Builders of fixtures and handling machines need a short double-acting air cylinder to push, clamp, lift or eject parts where there is little room behind the tool. They buy from a trade catalogue by bore and stroke, and bolt the cylinder on without adapters. Leaks and damage from fast stops are what they send back.

The cylinder works indoors on filtered air. Heavy loads run on the machine's own guide. The machine also supplies the valve, the throttles and the position switches.

The maker is a machining shop with hand assembly. It stocks common bar grades but no bearing alloys, and can spend about €15,000 on tooling for this product. The trade price is to be about €60, so a finished cylinder may cost about €25 to make. Sales are expected to reach 10,000 a year.

| Need | Target or limit |
|---|---|
| Bore and stroke | 40 mm; 45 mm, +1/0 |
| Working push at 0.5 MPa | 440 N |
| Air pressure | up to 1.0 MPa; proof 1.5 MPa |
| Speed | up to 500 mm/s |
| Guided payload | 5.8 kg at 290 mm/s, 1.8 kg at 500 mm/s; 0.26 J at each stop |
| Side load at the rod tip, full stroke | 10.9 N |
| Envelope, rod in | 125 × 60 × 65 mm |
| Mass | 600 g at most |
| Temperature | −10 to 60 °C |
| Mounting | four M5 socket screws on a 40 mm square, from either end |
| Air fittings | two R 1/8, on one side |
| Tool connection | M14 × 1.5 male thread with lock nut |
| Switches | 4 mm round magnetic switches, or holders on flat M3 nuts, 5.5 × 1.8 mm |

The designer's answer:

**What the air and the payload ask**

A 40 mm piston has 1,257 mm² of area, so 0.5 MPa gives 628 N. The 440 N working load is 70% of that, which leaves 188 N for seal friction and acceleration. At 1.0 MPa the thrust is 1,257 N, and at proof pressure 1,885 N. These are modest forces. The harder case is the stop: 0.26 J at the end of every stroke, with full air pressure still pushing.

The M14 thread sets the rod. A 14 mm rod would leave no shoulder, and its seal would have to pass over a thread of its own size. I take 16 mm: the free seal lip is 15.5 mm across and clears the thread. The rod takes 201 mm² from the front side, so the pull at 0.5 MPa is 528 N.

**Fitting the stroke into the length**

My first layout is a tube between two end caps held by tie rods. A cap that carries an R 1/8 port needs about 16 mm: the 10.6 mm mouth and a wall on each side. Two caps, 45.2 mm of travel, a 16 mm piston, 2 mm of stop clearance and 28.5 mm of rod end come to 124 mm, against a limit of 125. The tie rods would also want the corners, where the M5 screws already are.

So the body is one piece, closed at the rear by a 6.5 mm wall. Boring it from a solid centre turns about 265 g of aluminium into chips. A separate rear cover would save that, but it needs another seal, ring and groove, adds about 5 mm and gives air another way out. At a €25 cost I prefer the chips.

The body is extruded in 6063-T6. One die gives the two switch grooves and three nut rails, which would otherwise be milled 10,000 times a year. In steel, this body would weigh 770 g instead of 265 g and break the mass limit alone. It is sawn, machined, honed and hard anodised.

The ports decide the shape of the top. Each needs 8 mm of tapped length and a 9.4 mm pocket for the tap's lead and chips. From the 52 mm square that pocket would break into the bore, so a ridge 5 mm high carries the ports. It leaves 1.6 mm under the pocket, and 1.1 mm where the front pocket reaches over the collar's seat.

A collar closes the front. Screws would compete for the corners again, and a threaded cover needs a large internal thread that the seals must cross. A DIN 472 ring, 41 × 1.75, needs one turned groove. The mouth is 41 mm across, about the size of the piston seal once it is stretched into its groove, so the seal passes the ring groove almost unsqueezed; a 30° step then leads it into the bore. The collar's nose passes through the ring and holds the rod seal there, which saves the 5 mm that stacking seal behind ring would cost.

**Stopping 0.26 J**

Metal on metal, with the structure yielding at an assumed 100 kN/mm, the energy alone gives √(2 × 100,000 × 260) = 7.2 kN. That is too much for the joint between rod and piston. Air cushions need length: 10 mm at each end would bring the cylinder to 133 mm.

I use two identical moulded rings of TPU, 95 Shore A, one on the collar and one on the piston. Each is 34 mm across and 4 mm thick, and stands 1 mm beyond its metal hub. With about 500 mm² of section and an assumed modulus of 45 MPa, the stiffness is 5.6 kN/mm. Stopping 0.26 J against 1,257 N of thrust then squeezes the ring 0.6 mm and gives 3.4 kN. At 60 °C, with 28 MPa, the squeeze is nearly 0.9 mm, so little of the 1 mm is left. Cold and dry, with 170 MPa, the blow is 4.8 kN. I size the metal for that.

Outward, the blow passes through collar and ring into the groove. Allowing for the ring's gap, about 155 mm² of flank carries it at 31 MPa. Inward, it bends the rear wall, taken as a clamped plate, to about 27 MPa, with more at the radius in its corner.

Four vents across each striking face let air reach the whole piston at the end of travel. The 3 mm air passages open beside the bumpers, and neither is crossed by a seal in service. The front passage sits 2.4 mm behind its port's centre; directly under it, the hole would meet the collar's gasket.

**Rod, piston and side load**

The rod is C45, ground, hard chromed and polished. The piston is turned from 6061-T6. A screw joint would need its own O-ring, and an M8 socket head is 8 mm tall in a 16 mm piston. Instead an 11 mm spigot is pressed into the piston with anaerobic sealant, 0.04 mm tight as drawn, and its hollow end is rolled into a countersink. Push goes through the rod's shoulder.

At the outward stop the payload pulls on this joint with the blow less the air thrust: 4.8 − 1.3 = 3.5 kN when cold. I estimate a grip of 4.1 kN there for the loosest fit. Hot, allowing for the ring stiffening as it squeezes, I estimate 2.2 kN of pull against 2.7 kN of grip. Both need pull tests. If this joint let go, rod and payload would fly out, and a fifth in hand is too little against a blow at every stop. The rolled rim must therefore hold the full 3.5 kN alone, blow after blow; this has to be worked out and tested, and a thicker rim would take more force to roll.

The rod slides directly in the collar, on 8.0 mm of greased, hard anodised 6061-T6. With no bearing alloy in stock, the other choice is a bought bushing, which adds cost and a pressing step. At full stroke the tip is 80.2 mm ahead of the bearing's front edge, and the piston's rear land steadies the rod 22.0 mm behind it. The collar therefore carries 10.9 × 102.2 / 22.0 = 51 N, or 0.4 MPa on average. Clearances, including the collar's own play in the body, let the tip drop about 0.6 mm, so precise work belongs on the machine's guide.

The piston also carries a split magnet ring, about 4 mm from the nearest edge of a switch groove. Seals, magnet, retaining ring, nut and label are bought. There are no cables or hoses on the unit.

**Putting it together**

The piston is pressed and riveted to the rod first. Magnet, piston seal and bumper follow. The collar gets its rod seal, gasket and bumper. The piston goes into the greased bore, the collar follows over the rod, and ramps on the rod lift the seal lip past shoulder and flats. Then come retaining ring, nut and label. For service, the nut and retaining ring come off and everything that wears can be reached; rod and piston stay one unit.

**Check against the brief**

- Bore and stroke: the bore is 40 mm. Travel is 45.2 mm between unsqueezed bumpers, about 45.6 mm at 1.0 MPa and 45.2 + (1,257 + 1,056) / 3,500 = 45.86 mm when hot, all at nominal sizes. The collar's length sets this: with its bumper seat 0.2 mm shorter, the hot stroke would be 46.06 mm, just over the limit. Whether the tolerances of body, collar, piston and bumpers fit into the 0.2 mm left below and the 0.1 mm above must still be checked. To be tested.
- Push: met, 440 N from 628 N.
- Pressure: hoop stress at proof is 1.5 × 20 / 3.1 = 10 MPa. The thin port floors are the places to watch. To be tested.
- Leaks: tightness isn't shown yet. Rod seal, piston seal, gasket and the pressed joint have to be leak-tested, both new and after running.
- Speed: 500 mm/s draws air through a passage at about 89 m/s. To be tested.
- Payload and stops: missed until the rolled rim is shown to hold 3.5 kN alone, blow after blow. Its thickness and the force to roll it have to be worked out. The stops are then to be tested, with the press fit, the rolled rim, the hot bumper, the foot of the collar's nose and the piston's 1.8 mm front land as weak spots. 5.8 kg at 500 mm/s is outside the rating.
- Side load: 0.4 MPa on average, but the edge carries more. Wear to be tested.
- Envelope: met, 113 × 52.1 × 57 mm with the label, within 125 × 60 × 65 mm.
- Mass: met by estimate, about 500 g of the 600 g allowed.
- Temperature: to be tested at both ends.
- Mounting, fittings and tool thread: met. Four 5.5 mm holes on a 40 mm square, counterbored 9 × 7 mm at both ends, take M5 heads of 8.5 × 5 mm. Both Rc 1/8 ports are on top, and the rod has 20.5 mm of M14 × 1.5 with its nut.
- Switches: both kinds fit, the 4 mm round ones in 4.3 mm grooves and the 5.5 × 1.8 mm nuts in 6 × 2 mm slots; sensing is to be tested.
- Cost and tooling: not costed. Quotes and machining times have to be added up against €25 a piece and €15,000 before release. The single die, the shared bumper mould, the closed rear and the missing bushing serve them.

The cylinder has no brake and its rod can spin, so the machine must hold and guide the load.

To the buyer: the model that follows still has a rolled rim that nobody has yet shown to hold the rod alone. This holds up the release, because people could be hurt.

design.py (build123d, millimetres) builds the pieces and their assembly, and ends with product, the parts list, where each made piece names the folder of its shop programs. Its other words: bodies: what moves as one, the first standing still; joins: how the copies of a body hold; joints: a tree, each at 0 in the pose drawn; flexible: thin and springy; stops: copies that meet at the end of a range; order: each copy with the way it comes from, and how far; show: about six seconds of the product at work; stands: false if it is held, hung or bolted down; mounted: what a wall, door or bench holds; set: formed after fitting; in_place: wound, tied or threaded where it sits; carries: the load of its use; yearly: how many are made in a year; spec: the ratings, loads, sizes and flows of such a product; drives: what moves each axis; tools: tool points with their payload.

FILE: design.py
"""Compact double-acting air cylinder: 40 mm bore, 45 mm stroke, magnet piston, male rod end.

Each piece lies along x, with its origin on the axis at its front (rod) end; the O-ring lies about z.
"""
import math

from build123d import *


# Ratings
BORE = 40
STROKE = 45
TRAVEL = STROKE + 0.2  # from stop to stop, bumpers unsqueezed: the stroke is held to +1/0, and hot bumpers give up to 0.7 more
ROD_NOMINAL = 16
WORKING_MPA, MOST_MPA, PROOF_MPA = 0.5, 1.0, 1.5
PISTON_AREA = math.pi * BORE**2 / 4
SIDE_LOAD = 10.9  # N at the tip

# Extruded profile
BODY_L = 39.5 + STROKE
BODY_W = 52
HALF = BODY_W / 2
CORNER = 3.4  # chamfer on the four long corners
RIDGE_H, RIDGE_TOP, RIDGE_FOOT = 5, 14, 15
SWITCH_Y, SWITCH_DEPTH = 11.1, 2.9  # centre of a round switch groove
SWITCH_D, SWITCH_MOUTH = 4.3, 3.2  # takes a 4 mm round switch
RECESS_DEPTH, RECESS_FLOOR = 3, 26  # flanks at 45 degrees
RECESS_MOUTH = RECESS_FLOOR + 2 * RECESS_DEPTH
RAIL_W, RAIL_LIP = 8, 0.9
SLOT_W, SLOT_MOUTH, SLOT_H = 6, 4.2, 2  # under the lips it takes a switch holder's flat M3 nut (DIN 562), 5.5 wide and 1.8 thick
SLOT_DEPTH = RAIL_LIP + SLOT_H  # sized to the standard nut
EDGE_R, BLUNT_R = 0.4, 1  # die radii at square and at blunt corners

# Mounting: four M5 socket screws (ISO 4762) from either end
MOUNT_PITCH, MOUNT_D = 40, 5.5
CBORE_D, CBORE_DEPTH = 9, 7

# Ports: taper thread Rc 1/8 (JIS B 0203) for R 1/8 fittings; drawn plain at the gauge diameter, without the 1:16 taper
PORT_X = (11, BODY_L - 8)
PORT_D, PORT_PITCH, PORT_FULL_THREAD = 9.728, 0.907, 6.2
PORT_THREAD_L = round(PORT_FULL_THREAD + 2 * PORT_PITCH, 1)  # with the run-out that the tap's lead leaves
PORT_DEPTH = round(PORT_THREAD_L + 1.5 * PORT_PITCH, 1)
PORT_DRILL, PORT_MOUTH = 8.4, 10.6
PORT_Z = HALF + RIDGE_H
PASSAGE_D = 3
PASSAGE_X = (PORT_X[0] + 2.4, PORT_X[1] - 2)  # from the ports' floors into the bore: behind the gasket, and ahead of the floor's radius

# Retaining ring DIN 472 41 x 1.75 and its groove
RING_T, RING_WIDTH, RING_LUG, RING_HOLE, RING_GAP = 1.75, 4, 5.9, 2.5, 9
RING_GROOVE_D, RING_GROOVE_W = 43.5, 1.85
RING_X = 3.8  # the standard's edge margin

# Bumpers, one on the collar and one on the piston's rear, and the hub that each snaps over
BUMPER_D, BUMPER_T = 34, 4
BUMPER_PROUD = 1  # beyond its hub: more than the rated blow squeezes it, so that no metal meets
HUB_D, HUB_L, HUB_LEAD = 22, BUMPER_T - BUMPER_PROUD, 0.6
HUB_GROOVE_D, HUB_GROOVE_W = 21, 1.5
BUMPER_BORE, BUMPER_LIP_T = HUB_D + 0.4, HUB_GROOVE_W - 0.2  # the lip lies in the hub's groove
BUMPER_DRAFT, BUMPER_R = 1, 0.5
VENTS, VENT_W, VENT_DEPTH = 4, 2, 1  # they let the air reach the whole piston at the end of travel

# Bore
SEAT_D, SEAT_L = 41, RING_X + 3.8
RAMP = 30  # degrees: the rod's seal ramps, and the step that leads the seals into the bore and stops the collar
STEP_L = (SEAT_D - BORE) / 2 / math.tan(math.radians(RAMP))
BORE_DEPTH, FLOOR_R = 78, 2  # the rear wall takes the piston's blow, and the radius leads it into the tube
LEAD = 0.3  # chamfer on mouths and on edges that enter them
PISTON_L = 16
PISTON_X = BORE_DEPTH - BUMPER_PROUD - PISTON_L  # fully in, the piston's bumper lies on the rear wall

# Collar, as the air holds it against the ring
COLLAR_X = 0.5
COLLAR_L = PISTON_X - TRAVEL - BUMPER_PROUD - COLLAR_X
RING_ROOM = 0.2  # the collar goes in this much further, so that the ring always seats
NOSE_D, NOSE_R = 26, 1  # the radius at its foot leads the bumper's blow into the flange
NOSE_L = RING_X + RING_T - COLLAR_X
FLANGE_D, PILOT_D = SEAT_D - 0.1, BORE - 0.06
FLANGE_END = SEAT_L - RING_ROOM - COLLAR_X
PILOT_START = FLANGE_END + (FLANGE_D - PILOT_D) / 2 / math.tan(math.radians(RAMP))
PILOT_END = COLLAR_L - HUB_L  # the bumper's seat; the front air passage opens behind it
GASKET_ID, GASKET_CORD = 37.5, 1.5  # O-ring, drawn unsqueezed
GASKET_GROOVE_X, GASKET_GROOVE_W, GASKET_GROOVE_D = 8.3, 2, 37.6
ROD_GROOVE_X, ROD_GROOVE_W, ROD_GROOVE_D = 1.5, 4.5, 22  # in the nose, so that the whole rod bearing lies behind the seal, in the grease
NOSE_BORE = ROD_NOMINAL + 0.3  # the dry lip ahead of the seal stays clear of the rod

# Rod seal, a U-ring drawn unsqueezed
ROD_SEAL_W, ROD_SEAL_HEEL = 4, 2.8
ROD_SEAL_LIPS, ROD_SEAL_LIP_T, ROD_SEAL_HOLLOW = 3.5, 0.7, 1.7

# Piston
PISTON_D = BORE - 0.15
PISTON_RELIEF_X = PISTON_L - HUB_L  # the bumper's seat; the rear air passage opens behind it
MAGNET_GROOVE_X, MAGNET_GROOVE_W = 1.8, 5.2
MAGNET_OD, MAGNET_ID, MAGNET_W, MAGNET_SLIT = 39, 30, 5, 0.5
SEAL_GROOVE_X, SEAL_GROOVE_W, SEAL_GROOVE_D = 8.5, 2.6, 34
SOCKET_DEPTH = 4  # the rod's shoulder bears here
SPIGOT_D, SPIGOT_PRESS = 11, 0.04  # ground and unplated, pressed with sealant into a reamed seat: the air seal between rod and piston
SINK_DEPTH = 2  # 90 degree countersink for the flare

# Piston seal, drawn unsqueezed
SEAL_ID, SEAL_OD = SEAL_GROOVE_D - 0.2, BORE + 0.8
SEAL_W, SEAL_FOOT, SEAL_STEM = 2.2, 1, 1.3
SEAL_RIBS, SEAL_RIB_W, SEAL_RIB_H = 12, 2, 1.7

# Rod
ROD_OUT = 28.5  # tip to front face, retracted
ROD_D = ROD_NOMINAL - 0.07  # 16 f8 with its chrome
THREAD_D, THREAD_PITCH, THREAD_L = 14, 1.5, 20.5  # M14 x 1.5 (ISO 261)
CREST_D = THREAD_D - 0.1  # as turned: 6g with its chrome
TIP_CHAMFER = 1
END_L = 23.5
NECK_D = 11.8  # thread relief
RAMP_D = 14.4  # the seal's ramp starts here
RAMP_L = (ROD_D - RAMP_D) / 2 / math.tan(math.radians(RAMP))
FLATS_AF, FLATS_L = 13.9, 5  # for a 14 mm spanner
FLATS_R = 4  # the flats run out in a radius and a ramp, which lift the seal's lip
FLARE_H = 1.7  # ends below the piston's face
HOLLOW_D, HOLLOW_POINT = 8, 140  # the spigot's end is drilled, so that only a thin rim is rolled out
RIM_T = 1.3  # the rim as flared
SPIGOT_X = ROD_OUT + PISTON_X + SOCKET_DEPTH
FLARE_X = ROD_OUT + PISTON_X + PISTON_L - SINK_DEPTH
HOLLOW_X = FLARE_X - 0.5  # the drill's full diameter ends here; the spigot is solid under the rest of the seat
HOLLOW_TIP = HOLLOW_X - HOLLOW_D / 2 / math.tan(math.radians(HOLLOW_POINT / 2))
FLARE_OD = SPIGOT_D + 2 * FLARE_H
FLARE_ID = FLARE_OD - 2 * RIM_T / math.cos(math.radians(45))

# Rod nut, JIS B 1181 type 3
NUT_AF, NUT_T, NUT_CHAMFER = 22, 8, 30
NUT_GAP, NUT_CLOCK = 1, 2  # off the shoulder; degrees round
NUT_X = END_L - ROD_OUT - NUT_GAP - NUT_T

# Label, left blank
LABEL_X, LABEL_L, LABEL_T, LABEL_R = 29, 26, 0.1, 1
LABEL_TOP = 3  # on the top face, from the chamfer
LABEL_TAIL = 2.5  # on the flank of the recess


def on_corner_post(vertex):
    return min(abs(vertex.X), abs(vertex.Y)) > (RECESS_FLOOR + RECESS_DEPTH) / 2


def body_profile():
    """The extrusion's section: ridge and switch grooves on top, a nut rail on the other three sides."""
    hang = (Align.CENTER, Align.MAX)
    with BuildSketch() as recess:
        with Locations((0, HALF)):
            Trapezoid(RECESS_MOUTH, RECESS_DEPTH, 45, rotation=180, align=(Align.CENTER, Align.MIN))
            Rectangle(RAIL_W, RECESS_DEPTH, align=hang, mode=Mode.SUBTRACT)
            Rectangle(SLOT_MOUTH, SLOT_DEPTH, align=hang)
        with Locations((0, HALF - RAIL_LIP)):
            Rectangle(SLOT_W, SLOT_H, align=hang)
    with BuildSketch() as profile:
        Rectangle(BODY_W, BODY_W)
        chamfer(profile.vertices(), CORNER)
        for side in (90, 180, 270):
            add(recess.sketch, rotation=side, mode=Mode.SUBTRACT)
        Polygon((RIDGE_FOOT / 2, HALF), (RIDGE_TOP / 2, PORT_Z), (-RIDGE_TOP / 2, PORT_Z), (-RIDGE_FOOT / 2, HALF), align=None)
        with Locations((-SWITCH_Y, HALF - SWITCH_DEPTH), (SWITCH_Y, HALF - SWITCH_DEPTH)):
            Circle(SWITCH_D / 2, mode=Mode.SUBTRACT)
            Rectangle(SWITCH_MOUTH, SWITCH_DEPTH, align=(Align.CENTER, Align.MIN), mode=Mode.SUBTRACT)
        fillet([v for v in profile.vertices() if not on_corner_post(v)], EDGE_R)
        fillet([v for v in profile.vertices() if on_corner_post(v)], BLUNT_R)
    return profile.sketch


def make_body():
    with BuildPart() as body:
        with BuildSketch(Plane.YZ):
            add(body_profile())
        extrude(amount=BODY_L)
        # bore with its mouth, collar seat, step and floor radius; ring groove
        with BuildSketch() as section:
            Polygon((0, 0), (BORE_DEPTH, 0), (BORE_DEPTH, BORE / 2), (SEAT_L + STEP_L, BORE / 2), (SEAT_L, SEAT_D / 2),
                    (LEAD, SEAT_D / 2), (0, SEAT_D / 2 + LEAD), align=None)
            fillet(section.vertices().sort_by_distance((BORE_DEPTH, BORE / 2))[0], FLOOR_R)
            with Locations((RING_X, 0)):
                Rectangle(RING_GROOVE_W, RING_GROOVE_D / 2, align=Align.MIN)
        revolve(axis=Axis.X, mode=Mode.SUBTRACT)
        # mounting holes, counterbored from both ends
        with Locations(Plane.ZY, Plane.YZ.offset(BODY_L)):
            with GridLocations(MOUNT_PITCH, MOUNT_PITCH, 2, 2):
                CounterBoreHole(MOUNT_D / 2, CBORE_D / 2, CBORE_DEPTH, depth=BODY_L / 2)
                CounterSinkHole(CBORE_D / 2, CBORE_D / 2 + LEAD, depth=CBORE_DEPTH, counter_sink_angle=90)
        # ports: thread, drilled pocket, air passage
        with Locations(*[(x, 0, PORT_Z) for x in PORT_X]):
            CounterSinkHole(PORT_D / 2, PORT_MOUTH / 2, depth=PORT_THREAD_L, counter_sink_angle=90)
            Hole(PORT_DRILL / 2, depth=PORT_DEPTH)
        with Locations(*[(x, 0, PORT_Z) for x in PASSAGE_X]):
            Hole(PASSAGE_D / 2, depth=PORT_Z - BORE / 2 + 1)
    return body.part


def make_collar():
    bore, lip = ROD_NOMINAL / 2, NOSE_BORE / 2
    with BuildPart() as collar:
        with BuildSketch() as section:
            Polygon((0, lip), (ROD_GROOVE_X, lip), (ROD_GROOVE_X, bore), (COLLAR_L, bore), (COLLAR_L, HUB_D / 2), (PILOT_END, HUB_D / 2),
                    (PILOT_END, PILOT_D / 2), (PILOT_START, PILOT_D / 2), (FLANGE_END, FLANGE_D / 2), (NOSE_L, FLANGE_D / 2), (NOSE_L, NOSE_D / 2),
                    (0, NOSE_D / 2), align=None)
            entering = [(0, lip), (0, NOSE_D / 2), (COLLAR_L, bore), (PILOT_END, PILOT_D / 2)]
            chamfer([section.vertices().sort_by_distance(corner)[0] for corner in entering], LEAD)
            chamfer(section.vertices().sort_by_distance((COLLAR_L, HUB_D / 2))[0], HUB_LEAD)
            fillet(section.vertices().sort_by_distance((NOSE_L, NOSE_D / 2))[0], NOSE_R)
            with Locations((PILOT_END, HUB_GROOVE_D / 2)):
                Rectangle(HUB_GROOVE_W, BORE / 2, align=Align.MIN, mode=Mode.SUBTRACT)
            with Locations((GASKET_GROOVE_X, GASKET_GROOVE_D / 2)):
                Rectangle(GASKET_GROOVE_W, GASKET_CORD, align=Align.MIN, mode=Mode.SUBTRACT)
            with Locations((ROD_GROOVE_X, 0)):
                Rectangle(ROD_GROOVE_W, ROD_GROOVE_D / 2, align=Align.MIN, mode=Mode.SUBTRACT)
        revolve(axis=Axis.X)
    return collar.part


def make_piston():
    socket, spigot = ROD_NOMINAL / 2, SPIGOT_D / 2
    with BuildPart() as piston:
        with BuildSketch() as section:
            Polygon((0, socket), (SOCKET_DEPTH, socket), (SOCKET_DEPTH, spigot), (PISTON_L - SINK_DEPTH, spigot), (PISTON_L, spigot + SINK_DEPTH),
                    (PISTON_L, HUB_D / 2), (PISTON_RELIEF_X, HUB_D / 2), (PISTON_RELIEF_X, PISTON_D / 2), (0, PISTON_D / 2), align=None)
            entering = [(0, socket), (SOCKET_DEPTH, spigot), (PISTON_RELIEF_X, PISTON_D / 2), (0, PISTON_D / 2)]
            chamfer([section.vertices().sort_by_distance(corner)[0] for corner in entering], LEAD)
            chamfer(section.vertices().sort_by_distance((PISTON_L, HUB_D / 2))[0], HUB_LEAD)
            with Locations((PISTON_RELIEF_X, HUB_GROOVE_D / 2)):
                Rectangle(HUB_GROOVE_W, BORE / 2, align=Align.MIN, mode=Mode.SUBTRACT)
            with Locations((MAGNET_GROOVE_X, MAGNET_ID / 2)):
                Rectangle(MAGNET_GROOVE_W, BORE / 2, align=Align.MIN, mode=Mode.SUBTRACT)
            with Locations((SEAL_GROOVE_X, SEAL_GROOVE_D / 2)):
                Rectangle(SEAL_GROOVE_W, BORE / 2, align=Align.MIN, mode=Mode.SUBTRACT)
        revolve(axis=Axis.X)
    return piston.part


def make_bumper():
    lip, bore, rim = HUB_GROOVE_D / 2, BUMPER_BORE / 2, BUMPER_D / 2
    slope = math.tan(math.radians(BUMPER_DRAFT))
    with BuildPart() as bumper:
        with BuildSketch() as section:
            Polygon((0, lip), (BUMPER_LIP_T, lip), (BUMPER_LIP_T, bore), (BUMPER_T, bore + (BUMPER_T - BUMPER_LIP_T) * slope),
                    (BUMPER_T, rim - BUMPER_T * slope), (0, rim), align=None)
            fillet(section.vertices().group_by(Axis.X)[-1], BUMPER_R)
        revolve(axis=Axis.X)
        # air vents across the striking face
        with BuildSketch(Plane.YZ.offset(BUMPER_T)):
            with PolarLocations(rim, VENTS, start_angle=180 / VENTS):
                Rectangle(rim, VENT_W)
        extrude(amount=-VENT_DEPTH, taper=BUMPER_DRAFT, mode=Mode.SUBTRACT)
    return bumper.part


def blank_length():
    """The rod before flaring: the straight rim of its spigot holds the metal of the flare."""
    def beyond_hollow(d):  # what a 45 degree cone that opens to d holds outside the drilled hollow
        return math.pi / 24 * (d - HOLLOW_D) ** 2 * (d + 2 * HOLLOW_D)

    flare = beyond_hollow(FLARE_OD) - beyond_hollow(SPIGOT_D) - beyond_hollow(FLARE_ID)
    return round(FLARE_X + flare / (math.pi / 4 * (SPIGOT_D**2 - HOLLOW_D**2)), 1)


def make_rod(flared=True):
    spigot, hollow, thread, neck = (SPIGOT_D + SPIGOT_PRESS) / 2, HOLLOW_D / 2, THREAD_D / 2, NECK_D / 2
    if flared:
        end = FLARE_X + FLARE_H
        rim = [(end - FLARE_ID / 2 + hollow, hollow), (end, FLARE_ID / 2), (end, FLARE_OD / 2), (FLARE_X + SPIGOT_PRESS / 2, spigot)]
    else:
        end = blank_length()
        rim = [(end, hollow), (end, spigot - LEAD), (end - LEAD, spigot)]
    with BuildPart() as rod:
        with BuildSketch():
            Polygon((0, 0), (HOLLOW_TIP, 0), (HOLLOW_X, hollow), *rim, (SPIGOT_X, spigot), (SPIGOT_X, ROD_D / 2 - LEAD), (SPIGOT_X - LEAD, ROD_D / 2),
                    (END_L + RAMP_L, ROD_D / 2), (END_L, RAMP_D / 2), (END_L, neck), (THREAD_L, neck), (THREAD_L, thread),
                    (TIP_CHAMFER, thread), (0, thread - TIP_CHAMFER), align=None)
        revolve(axis=Axis.X)
        # spanner flats with their run-out
        with BuildSketch(Plane.XZ) as flats:
            with Locations((END_L, FLATS_AF / 2)):
                Polygon((0, 0), (FLATS_L, 0), (FLATS_L + FLATS_R / math.tan(math.radians(RAMP)), FLATS_R), (0, FLATS_R), align=None)
            fillet(flats.vertices().sort_by_distance((END_L + FLATS_L, FLATS_AF / 2))[0], FLATS_R)
            mirror(about=Plane.XZ)
        extrude(amount=ROD_D / 2, both=True, mode=Mode.SUBTRACT)
    return rod.part


def make_rod_seal():
    mid, heel, lips = (ROD_NOMINAL + ROD_GROOVE_D) / 4, ROD_SEAL_HEEL / 2, ROD_SEAL_LIPS / 2
    root = ROD_SEAL_W - ROD_SEAL_HOLLOW
    with BuildPart() as seal:
        with BuildSketch():
            with Locations((0, mid)):
                Polygon((0, -heel), (root, -heel), (ROD_SEAL_W, -lips), (ROD_SEAL_W, ROD_SEAL_LIP_T - lips), (root, 0),
                        (ROD_SEAL_W, lips - ROD_SEAL_LIP_T), (ROD_SEAL_W, lips), (root, heel), (0, heel), align=None)
        revolve(axis=Axis.X)
    return seal.part


def make_piston_seal():
    stand = (Align.CENTER, Align.MIN)
    crown = SEAL_OD / 2 - SEAL_STEM / 2
    with BuildPart() as seal:
        with BuildSketch():
            with Locations((SEAL_W / 2, SEAL_ID / 2)):
                Rectangle(SEAL_W, SEAL_FOOT, align=stand)
                Rectangle(SEAL_STEM, crown - SEAL_ID / 2, align=stand)
            with Locations((SEAL_W / 2, crown)):
                Circle(SEAL_STEM / 2)
        revolve(axis=Axis.X)
        # side ribs, with the air vents between them
        with BuildSketch(Plane.YZ):
            with PolarLocations(SEAL_ID / 2 + SEAL_FOOT / 2, SEAL_RIBS):
                Rectangle(SEAL_RIB_H + SEAL_FOOT / 2, SEAL_RIB_W, align=(Align.MIN, Align.CENTER))
        extrude(amount=SEAL_W)
    return seal.part


def make_gasket():
    with BuildPart() as gasket:
        Torus((GASKET_ID + GASKET_CORD) / 2, GASKET_CORD / 2)
    return gasket.part


def make_magnet():
    with BuildPart() as magnet:
        with BuildSketch(Plane.YZ):
            Circle(MAGNET_OD / 2)
            Circle(MAGNET_ID / 2, mode=Mode.SUBTRACT)
            Rectangle(MAGNET_SLIT, MAGNET_OD, align=(Align.CENTER, Align.MAX), mode=Mode.SUBTRACT)
        extrude(amount=MAGNET_W)
    return magnet.part


def make_retaining_ring():
    outer = RING_GROOVE_D / 2  # sprung against the groove's floor
    reach, across = outer - RING_LUG + RING_HOLE, RING_GAP / 2 + RING_HOLE  # a plier hole, from the axis and from the gap's middle
    turn = math.asin(across / reach)
    with BuildPart() as ring:
        with BuildSketch(Plane.YZ) as flat:
            Circle(outer + RING_WIDTH)
            with Locations((0, 0.2 * RING_WIDTH)):
                Circle(outer - 0.8 * RING_WIDTH, mode=Mode.SUBTRACT)  # off centre: the ring thins toward its lugs
            with Locations(Rotation(0, 0, -math.degrees(turn))):
                with Locations((-RING_GAP / 4, outer)):
                    Rectangle(2 * RING_HOLE + RING_GAP / 2, 2 * RING_LUG)
            mirror(about=Plane.YZ)
            Circle(outer, mode=Mode.INTERSECT)
            Rectangle(RING_GAP, 2 * outer, align=(Align.CENTER, Align.MIN), mode=Mode.SUBTRACT)
            fillet(flat.vertices(), 0.2 * RING_WIDTH)
            with Locations(*[(side * across, reach * math.cos(turn)) for side in (-1, 1)]):
                Circle(RING_HOLE / 2, mode=Mode.SUBTRACT)
        extrude(amount=RING_T)
    return ring.part


def make_rod_nut():
    face, bore = NUT_AF / 2 - LEAD, THREAD_D / 2
    rise = NUT_T / 2 / math.tan(math.radians(NUT_CHAMFER))
    with BuildPart() as nut:
        with BuildSketch(Plane.YZ):
            RegularPolygon(NUT_AF / 2, 6, major_radius=False, rotation=30)
        extrude(amount=NUT_T)
        # both faces chamfered, both mouths countersunk
        with BuildSketch():
            Polygon((0, bore + LEAD), (LEAD, bore), (NUT_T - LEAD, bore), (NUT_T, bore + LEAD), (NUT_T, face), (NUT_T / 2, face + rise), (0, face), align=None)
        revolve(axis=Axis.X, mode=Mode.INTERSECT)
    return nut.part


def make_label():
    # it wraps from the top face over chamfer and land onto the flank of the recess
    land, tail = RECESS_MOUTH / 2, LABEL_TAIL * math.sin(math.radians(45))
    path = [(LABEL_TOP + CORNER - HALF, HALF), (CORNER - HALF, HALF), (-HALF, HALF - CORNER), (-HALF, land), (tail - HALF, land - tail)]
    with BuildPart() as label:
        with BuildSketch(Plane.YZ):
            with BuildLine():
                FilletPolyline(*path, radius=BLUNT_R)
                offset(amount=LABEL_T, side=Side.RIGHT)
            make_face()
        extrude(amount=LABEL_L)
        fillet(label.edges().sort_by(SortBy.LENGTH)[:4], LABEL_R)
    return label.part


if __name__ == "__main__":
    assembly = Compound(children=[
        Location((0, 0, HALF)) * make_body(),  # Body-1
        Location((COLLAR_X, 0, HALF)) * make_collar(),  # Collar-1
        Location((COLLAR_X + ROD_GROOVE_X, 0, HALF)) * make_rod_seal(),  # Rod seal-1
        Location((COLLAR_X + GASKET_GROOVE_X + GASKET_GROOVE_W / 2, 0, HALF), (0, 90, 0)) * make_gasket(),  # Gasket-1
        Location((COLLAR_X + PILOT_END, 0, HALF)) * make_bumper(),  # Bumper-1
        Location((RING_X, 0, HALF)) * make_retaining_ring(),  # Retaining ring-1
        Location((-ROD_OUT, 0, HALF)) * make_rod(),  # Rod-1
        Location((PISTON_X, 0, HALF)) * make_piston(),  # Piston-1
        Location((PISTON_X + MAGNET_GROOVE_X + (MAGNET_GROOVE_W - MAGNET_W) / 2, 0, HALF)) * make_magnet(),  # Magnet-1
        Location((PISTON_X + SEAL_GROOVE_X + (SEAL_GROOVE_W - SEAL_W) / 2, 0, HALF)) * make_piston_seal(),  # Piston seal-1
        Location((PISTON_X + PISTON_RELIEF_X, 0, HALF)) * make_bumper(),  # Bumper-2
        Location((NUT_X, 0, HALF), (NUT_CLOCK, 0, 0)) * make_rod_nut(),  # Rod nut-1
        Location((LABEL_X, 0, HALF)) * make_label(),  # Label-1
    ])

FRONT, REAR = [-1, 0, 0], [1, 0, 0]
PUSH = round(WORKING_MPA * PISTON_AREA)
MOST_PUSH = round(MOST_MPA * PISTON_AREA)
FRONT_PORT, REAR_PORT = ([x, 0, HALF + PORT_Z - 2] for x in PORT_X)
MID_BORE = [BODY_L / 2, 0, HALF + (BORE + ROD_NOMINAL) / 4]

product = {
    "name": "Compact air cylinder, 40 mm bore, 45 mm stroke",
    "yearly": 10000,
    "pieces": {
        "Body": {"folder": "body", "material": "aluminium 6063-T6", "finish": "matt hard anodised aluminium",
                 "threads": [{"male": False, "d": PORT_D, "pitch": PORT_PITCH, "taper": "1:16", "from": [x, 0, PORT_Z], "to": [x, 0, PORT_Z - PORT_THREAD_L]} for x in PORT_X]},
        "Collar": {"folder": "collar", "material": "aluminium 6061-T6", "finish": "hard anodised aluminium"},
        "Piston": {"folder": "piston", "material": "aluminium 6061-T6", "finish": "aluminium"},
        "Rod": {"folder": "rod", "material": "steel C45", "finish": "chrome", "set": True,
                "threads": [{"male": True, "d": THREAD_D, "pitch": THREAD_PITCH, "from": [0, 0, 0], "to": [THREAD_L, 0, 0]}]},
        # polyether urethane, 95 Shore A
        "Bumper": {"folder": "bumper", "material": "TPU", "finish": "#d9b45a plastic"},
        "Rod seal": {"bought": "pneumatic U-ring rod seal 16 x 22 x 4, NBR, 1.5 MPa", "material": "rubber NBR", "finish": "black rubber", "grams": 0.7},
        "Piston seal": {"bought": "double-acting pneumatic piston seal 40 x 34 x 2.2, NBR, 1.5 MPa", "material": "rubber NBR", "finish": "black rubber", "grams": 0.8},
        "Gasket": {"bought": "ORING 37.5x1.5", "material": "rubber NBR", "finish": "black rubber"},
        "Magnet": {"bought": "split ring magnet 39 x 30 x 5, ferrite bonded in rubber, magnetised along", "material": "rubber NBR", "finish": "dark brown rubber", "grams": 9},
        "Retaining ring": {"bought": "bore circlip DIN 472 41 x 1.75, groove 43.5 x 1.85", "material": "spring steel", "finish": "blackened spring steel", "grams": 5.3},
        "Label": {"bought": "self-adhesive polyester label 26 x 17, from the roll", "material": "PET", "finish": "white plastic", "flexible": True, "grams": 0.06},
        "Rod nut": {"bought": "thin hexagon nut JIS B 1181 M14 x 1.5, 22 across flats, 8 thick, nickel plated", "material": "steel", "finish": "nickel", "grams": 17,
                    "threads": [{"male": False, "d": THREAD_D, "pitch": THREAD_PITCH, "from": [0, 0, 0], "to": [NUT_T, 0, 0]}]},
    },
    "bodies": {
        "body": ["Body-1", "Collar-1", "Rod seal-1", "Gasket-1", "Bumper-1", "Retaining ring-1", "Label-1"],
        "rod": ["Rod-1", "Piston-1", "Magnet-1", "Piston seal-1", "Bumper-2", "Rod nut-1"],
    },
    "joins": [
        ["Rod-1", "Piston-1", "press"],
        ["Rod-1", "Piston-1", "stake"],
        ["Magnet-1", "Piston-1", "snap"],
        ["Bumper-1", "Collar-1", "snap"],
        ["Bumper-2", "Piston-1", "snap"],
        ["Retaining ring-1", "Body-1", "snap"],
        ["Label-1", "Body-1", "glue"],
    ],
    # the air drives the stroke; the round rod is free to spin
    "joints": [{"name": "stroke", "type": "turn-slide", "on": "body", "moves": "rod", "at": [0, 0, HALF], "axis": FRONT, "range": [0, TRAVEL]}],
    "stops": [
        {"joint": "stroke.slide", "at": 0, "between": ["Bumper-2", "Body-1"]},
        {"joint": "stroke.slide", "at": TRAVEL, "between": ["Piston-1", "Bumper-1"]},
    ],
    # Supply: filtered air, 0.05 to 1.0 MPa, from the machine's five-port valve; rear port extends, front port retracts.
    # No cables or boards: the switches that sense the magnet, and the dump valve, belong to the machine.
    # Rated and peak are the push at 0.5 and 1.0 MPa; the pull is 528 and 1056 N
    "drives": [{"joint": "stroke.slide", "by": ["Body-1", "Piston-1"], "rated": PUSH, "peak": MOST_PUSH, "speed": 500, "brake": False}],
    # The payload rides on the machine's guide. Payload and speed are separate limits, tied by the 0.26 J that the bumpers take at every stroke:
    # the machine's throttles hold 5.8 kg to 290 mm/s, and 1.8 kg may arrive at the full 500 mm/s.
    "tools": [{"on": "Rod-1", "at": [-ROD_OUT, 0, HALF], "payload_kg": 5.8}],
    "order": [
        {"group": "piston and rod", "steps": [
            {"put": ["Rod-1"]},
            {"put": ["Piston-1"], "from": REAR, "travel": 25},  # pressed home on anaerobic sealant; an orbital riveter then rolls the rod's rim out
            {"put": ["Magnet-1"], "in_place": "opened"},  # a flexible band, spread at its slit
            {"put": ["Piston seal-1"], "from": REAR, "travel": 15},  # stretched over the rear land
            {"put": ["Bumper-2"], "from": REAR, "travel": 10},  # lip first, until it snaps into the hub's groove
        ]},
        {"group": "collar", "steps": [
            {"put": ["Collar-1"]},
            {"put": ["Rod seal-1"], "from": FRONT, "travel": 10},
            {"put": ["Gasket-1"], "from": REAR, "travel": 10},
            {"put": ["Bumper-1"], "from": REAR, "travel": 10},
        ]},
        {"put": ["Body-1"]},
        {"put": ["@piston and rod"], "from": FRONT, "travel": 85},
        {"put": ["@collar"], "from": FRONT, "travel": 50},  # the seal's lip clears the thread, and rides up the ramps at shoulder and flats
        {"put": ["Retaining ring-1"], "from": FRONT, "travel": 40},  # closed with pliers
        {"put": ["Rod nut-1"], "from": FRONT, "travel": 25},
        {"put": ["Label-1"], "from": [0, -1, 0.4], "travel": 15},
    ],
    "show": [
        {"move": {"stroke.slide": TRAVEL}, "seconds": 1.5},
        {"move": {"stroke.slide": TRAVEL}, "seconds": 0.7},
        {"move": {"stroke.slide": 0}, "seconds": 1.5},
        {"move": {"stroke.slide": TRAVEL}, "seconds": 0.8},
        {"move": {"stroke.slide": TRAVEL}, "seconds": 0.7},
        {"move": {"stroke.slide": 0}, "seconds": 0.8},
    ],
    "carries": [{"on": ["Rod-1"], "newtons": MOST_PUSH, "way": REAR}],
    "stands": False,  # bolted to its machine
    "mounted": ["Body-1"],
    "spec": {
        "size": [ROD_OUT + BODY_L, BODY_W, BODY_W + RIDGE_H],
        "grams": 500,
        "mates": [["Body-1", "Rc1/8"], ["Body-1", f"holes {MOUNT_PITCH}"], ["Rod-1", "M14x1.5"]],
        "loads": [{"in": "Body-1", "bar": 10 * PROOF_MPA}, {"on": "Rod-1", "newtons": SIDE_LOAD, "way": [0, 0, -1], "at": [-ROD_OUT, 0, HALF]}],
        "work": [{"drive": "stroke.slide", "by": "fluid", "out": "stroke.slide", "travel": TRAVEL, "newtons": round(0.7 * PUSH), "rated": PUSH}],
        # each port feeds its own side of the piston, and the piston seal keeps the two apart
        "flows": [
            {"of": "air", "bar": 10 * MOST_MPA, "in": FRONT_PORT, "out": MID_BORE, "open": {"stroke.slide": 0}, "shut": {"stroke.slide": TRAVEL}},
            {"of": "air", "bar": 10 * MOST_MPA, "in": REAR_PORT, "out": MID_BORE, "open": {"stroke.slide": TRAVEL}, "shut": {"stroke.slide": 0}},
        ],
    },
}
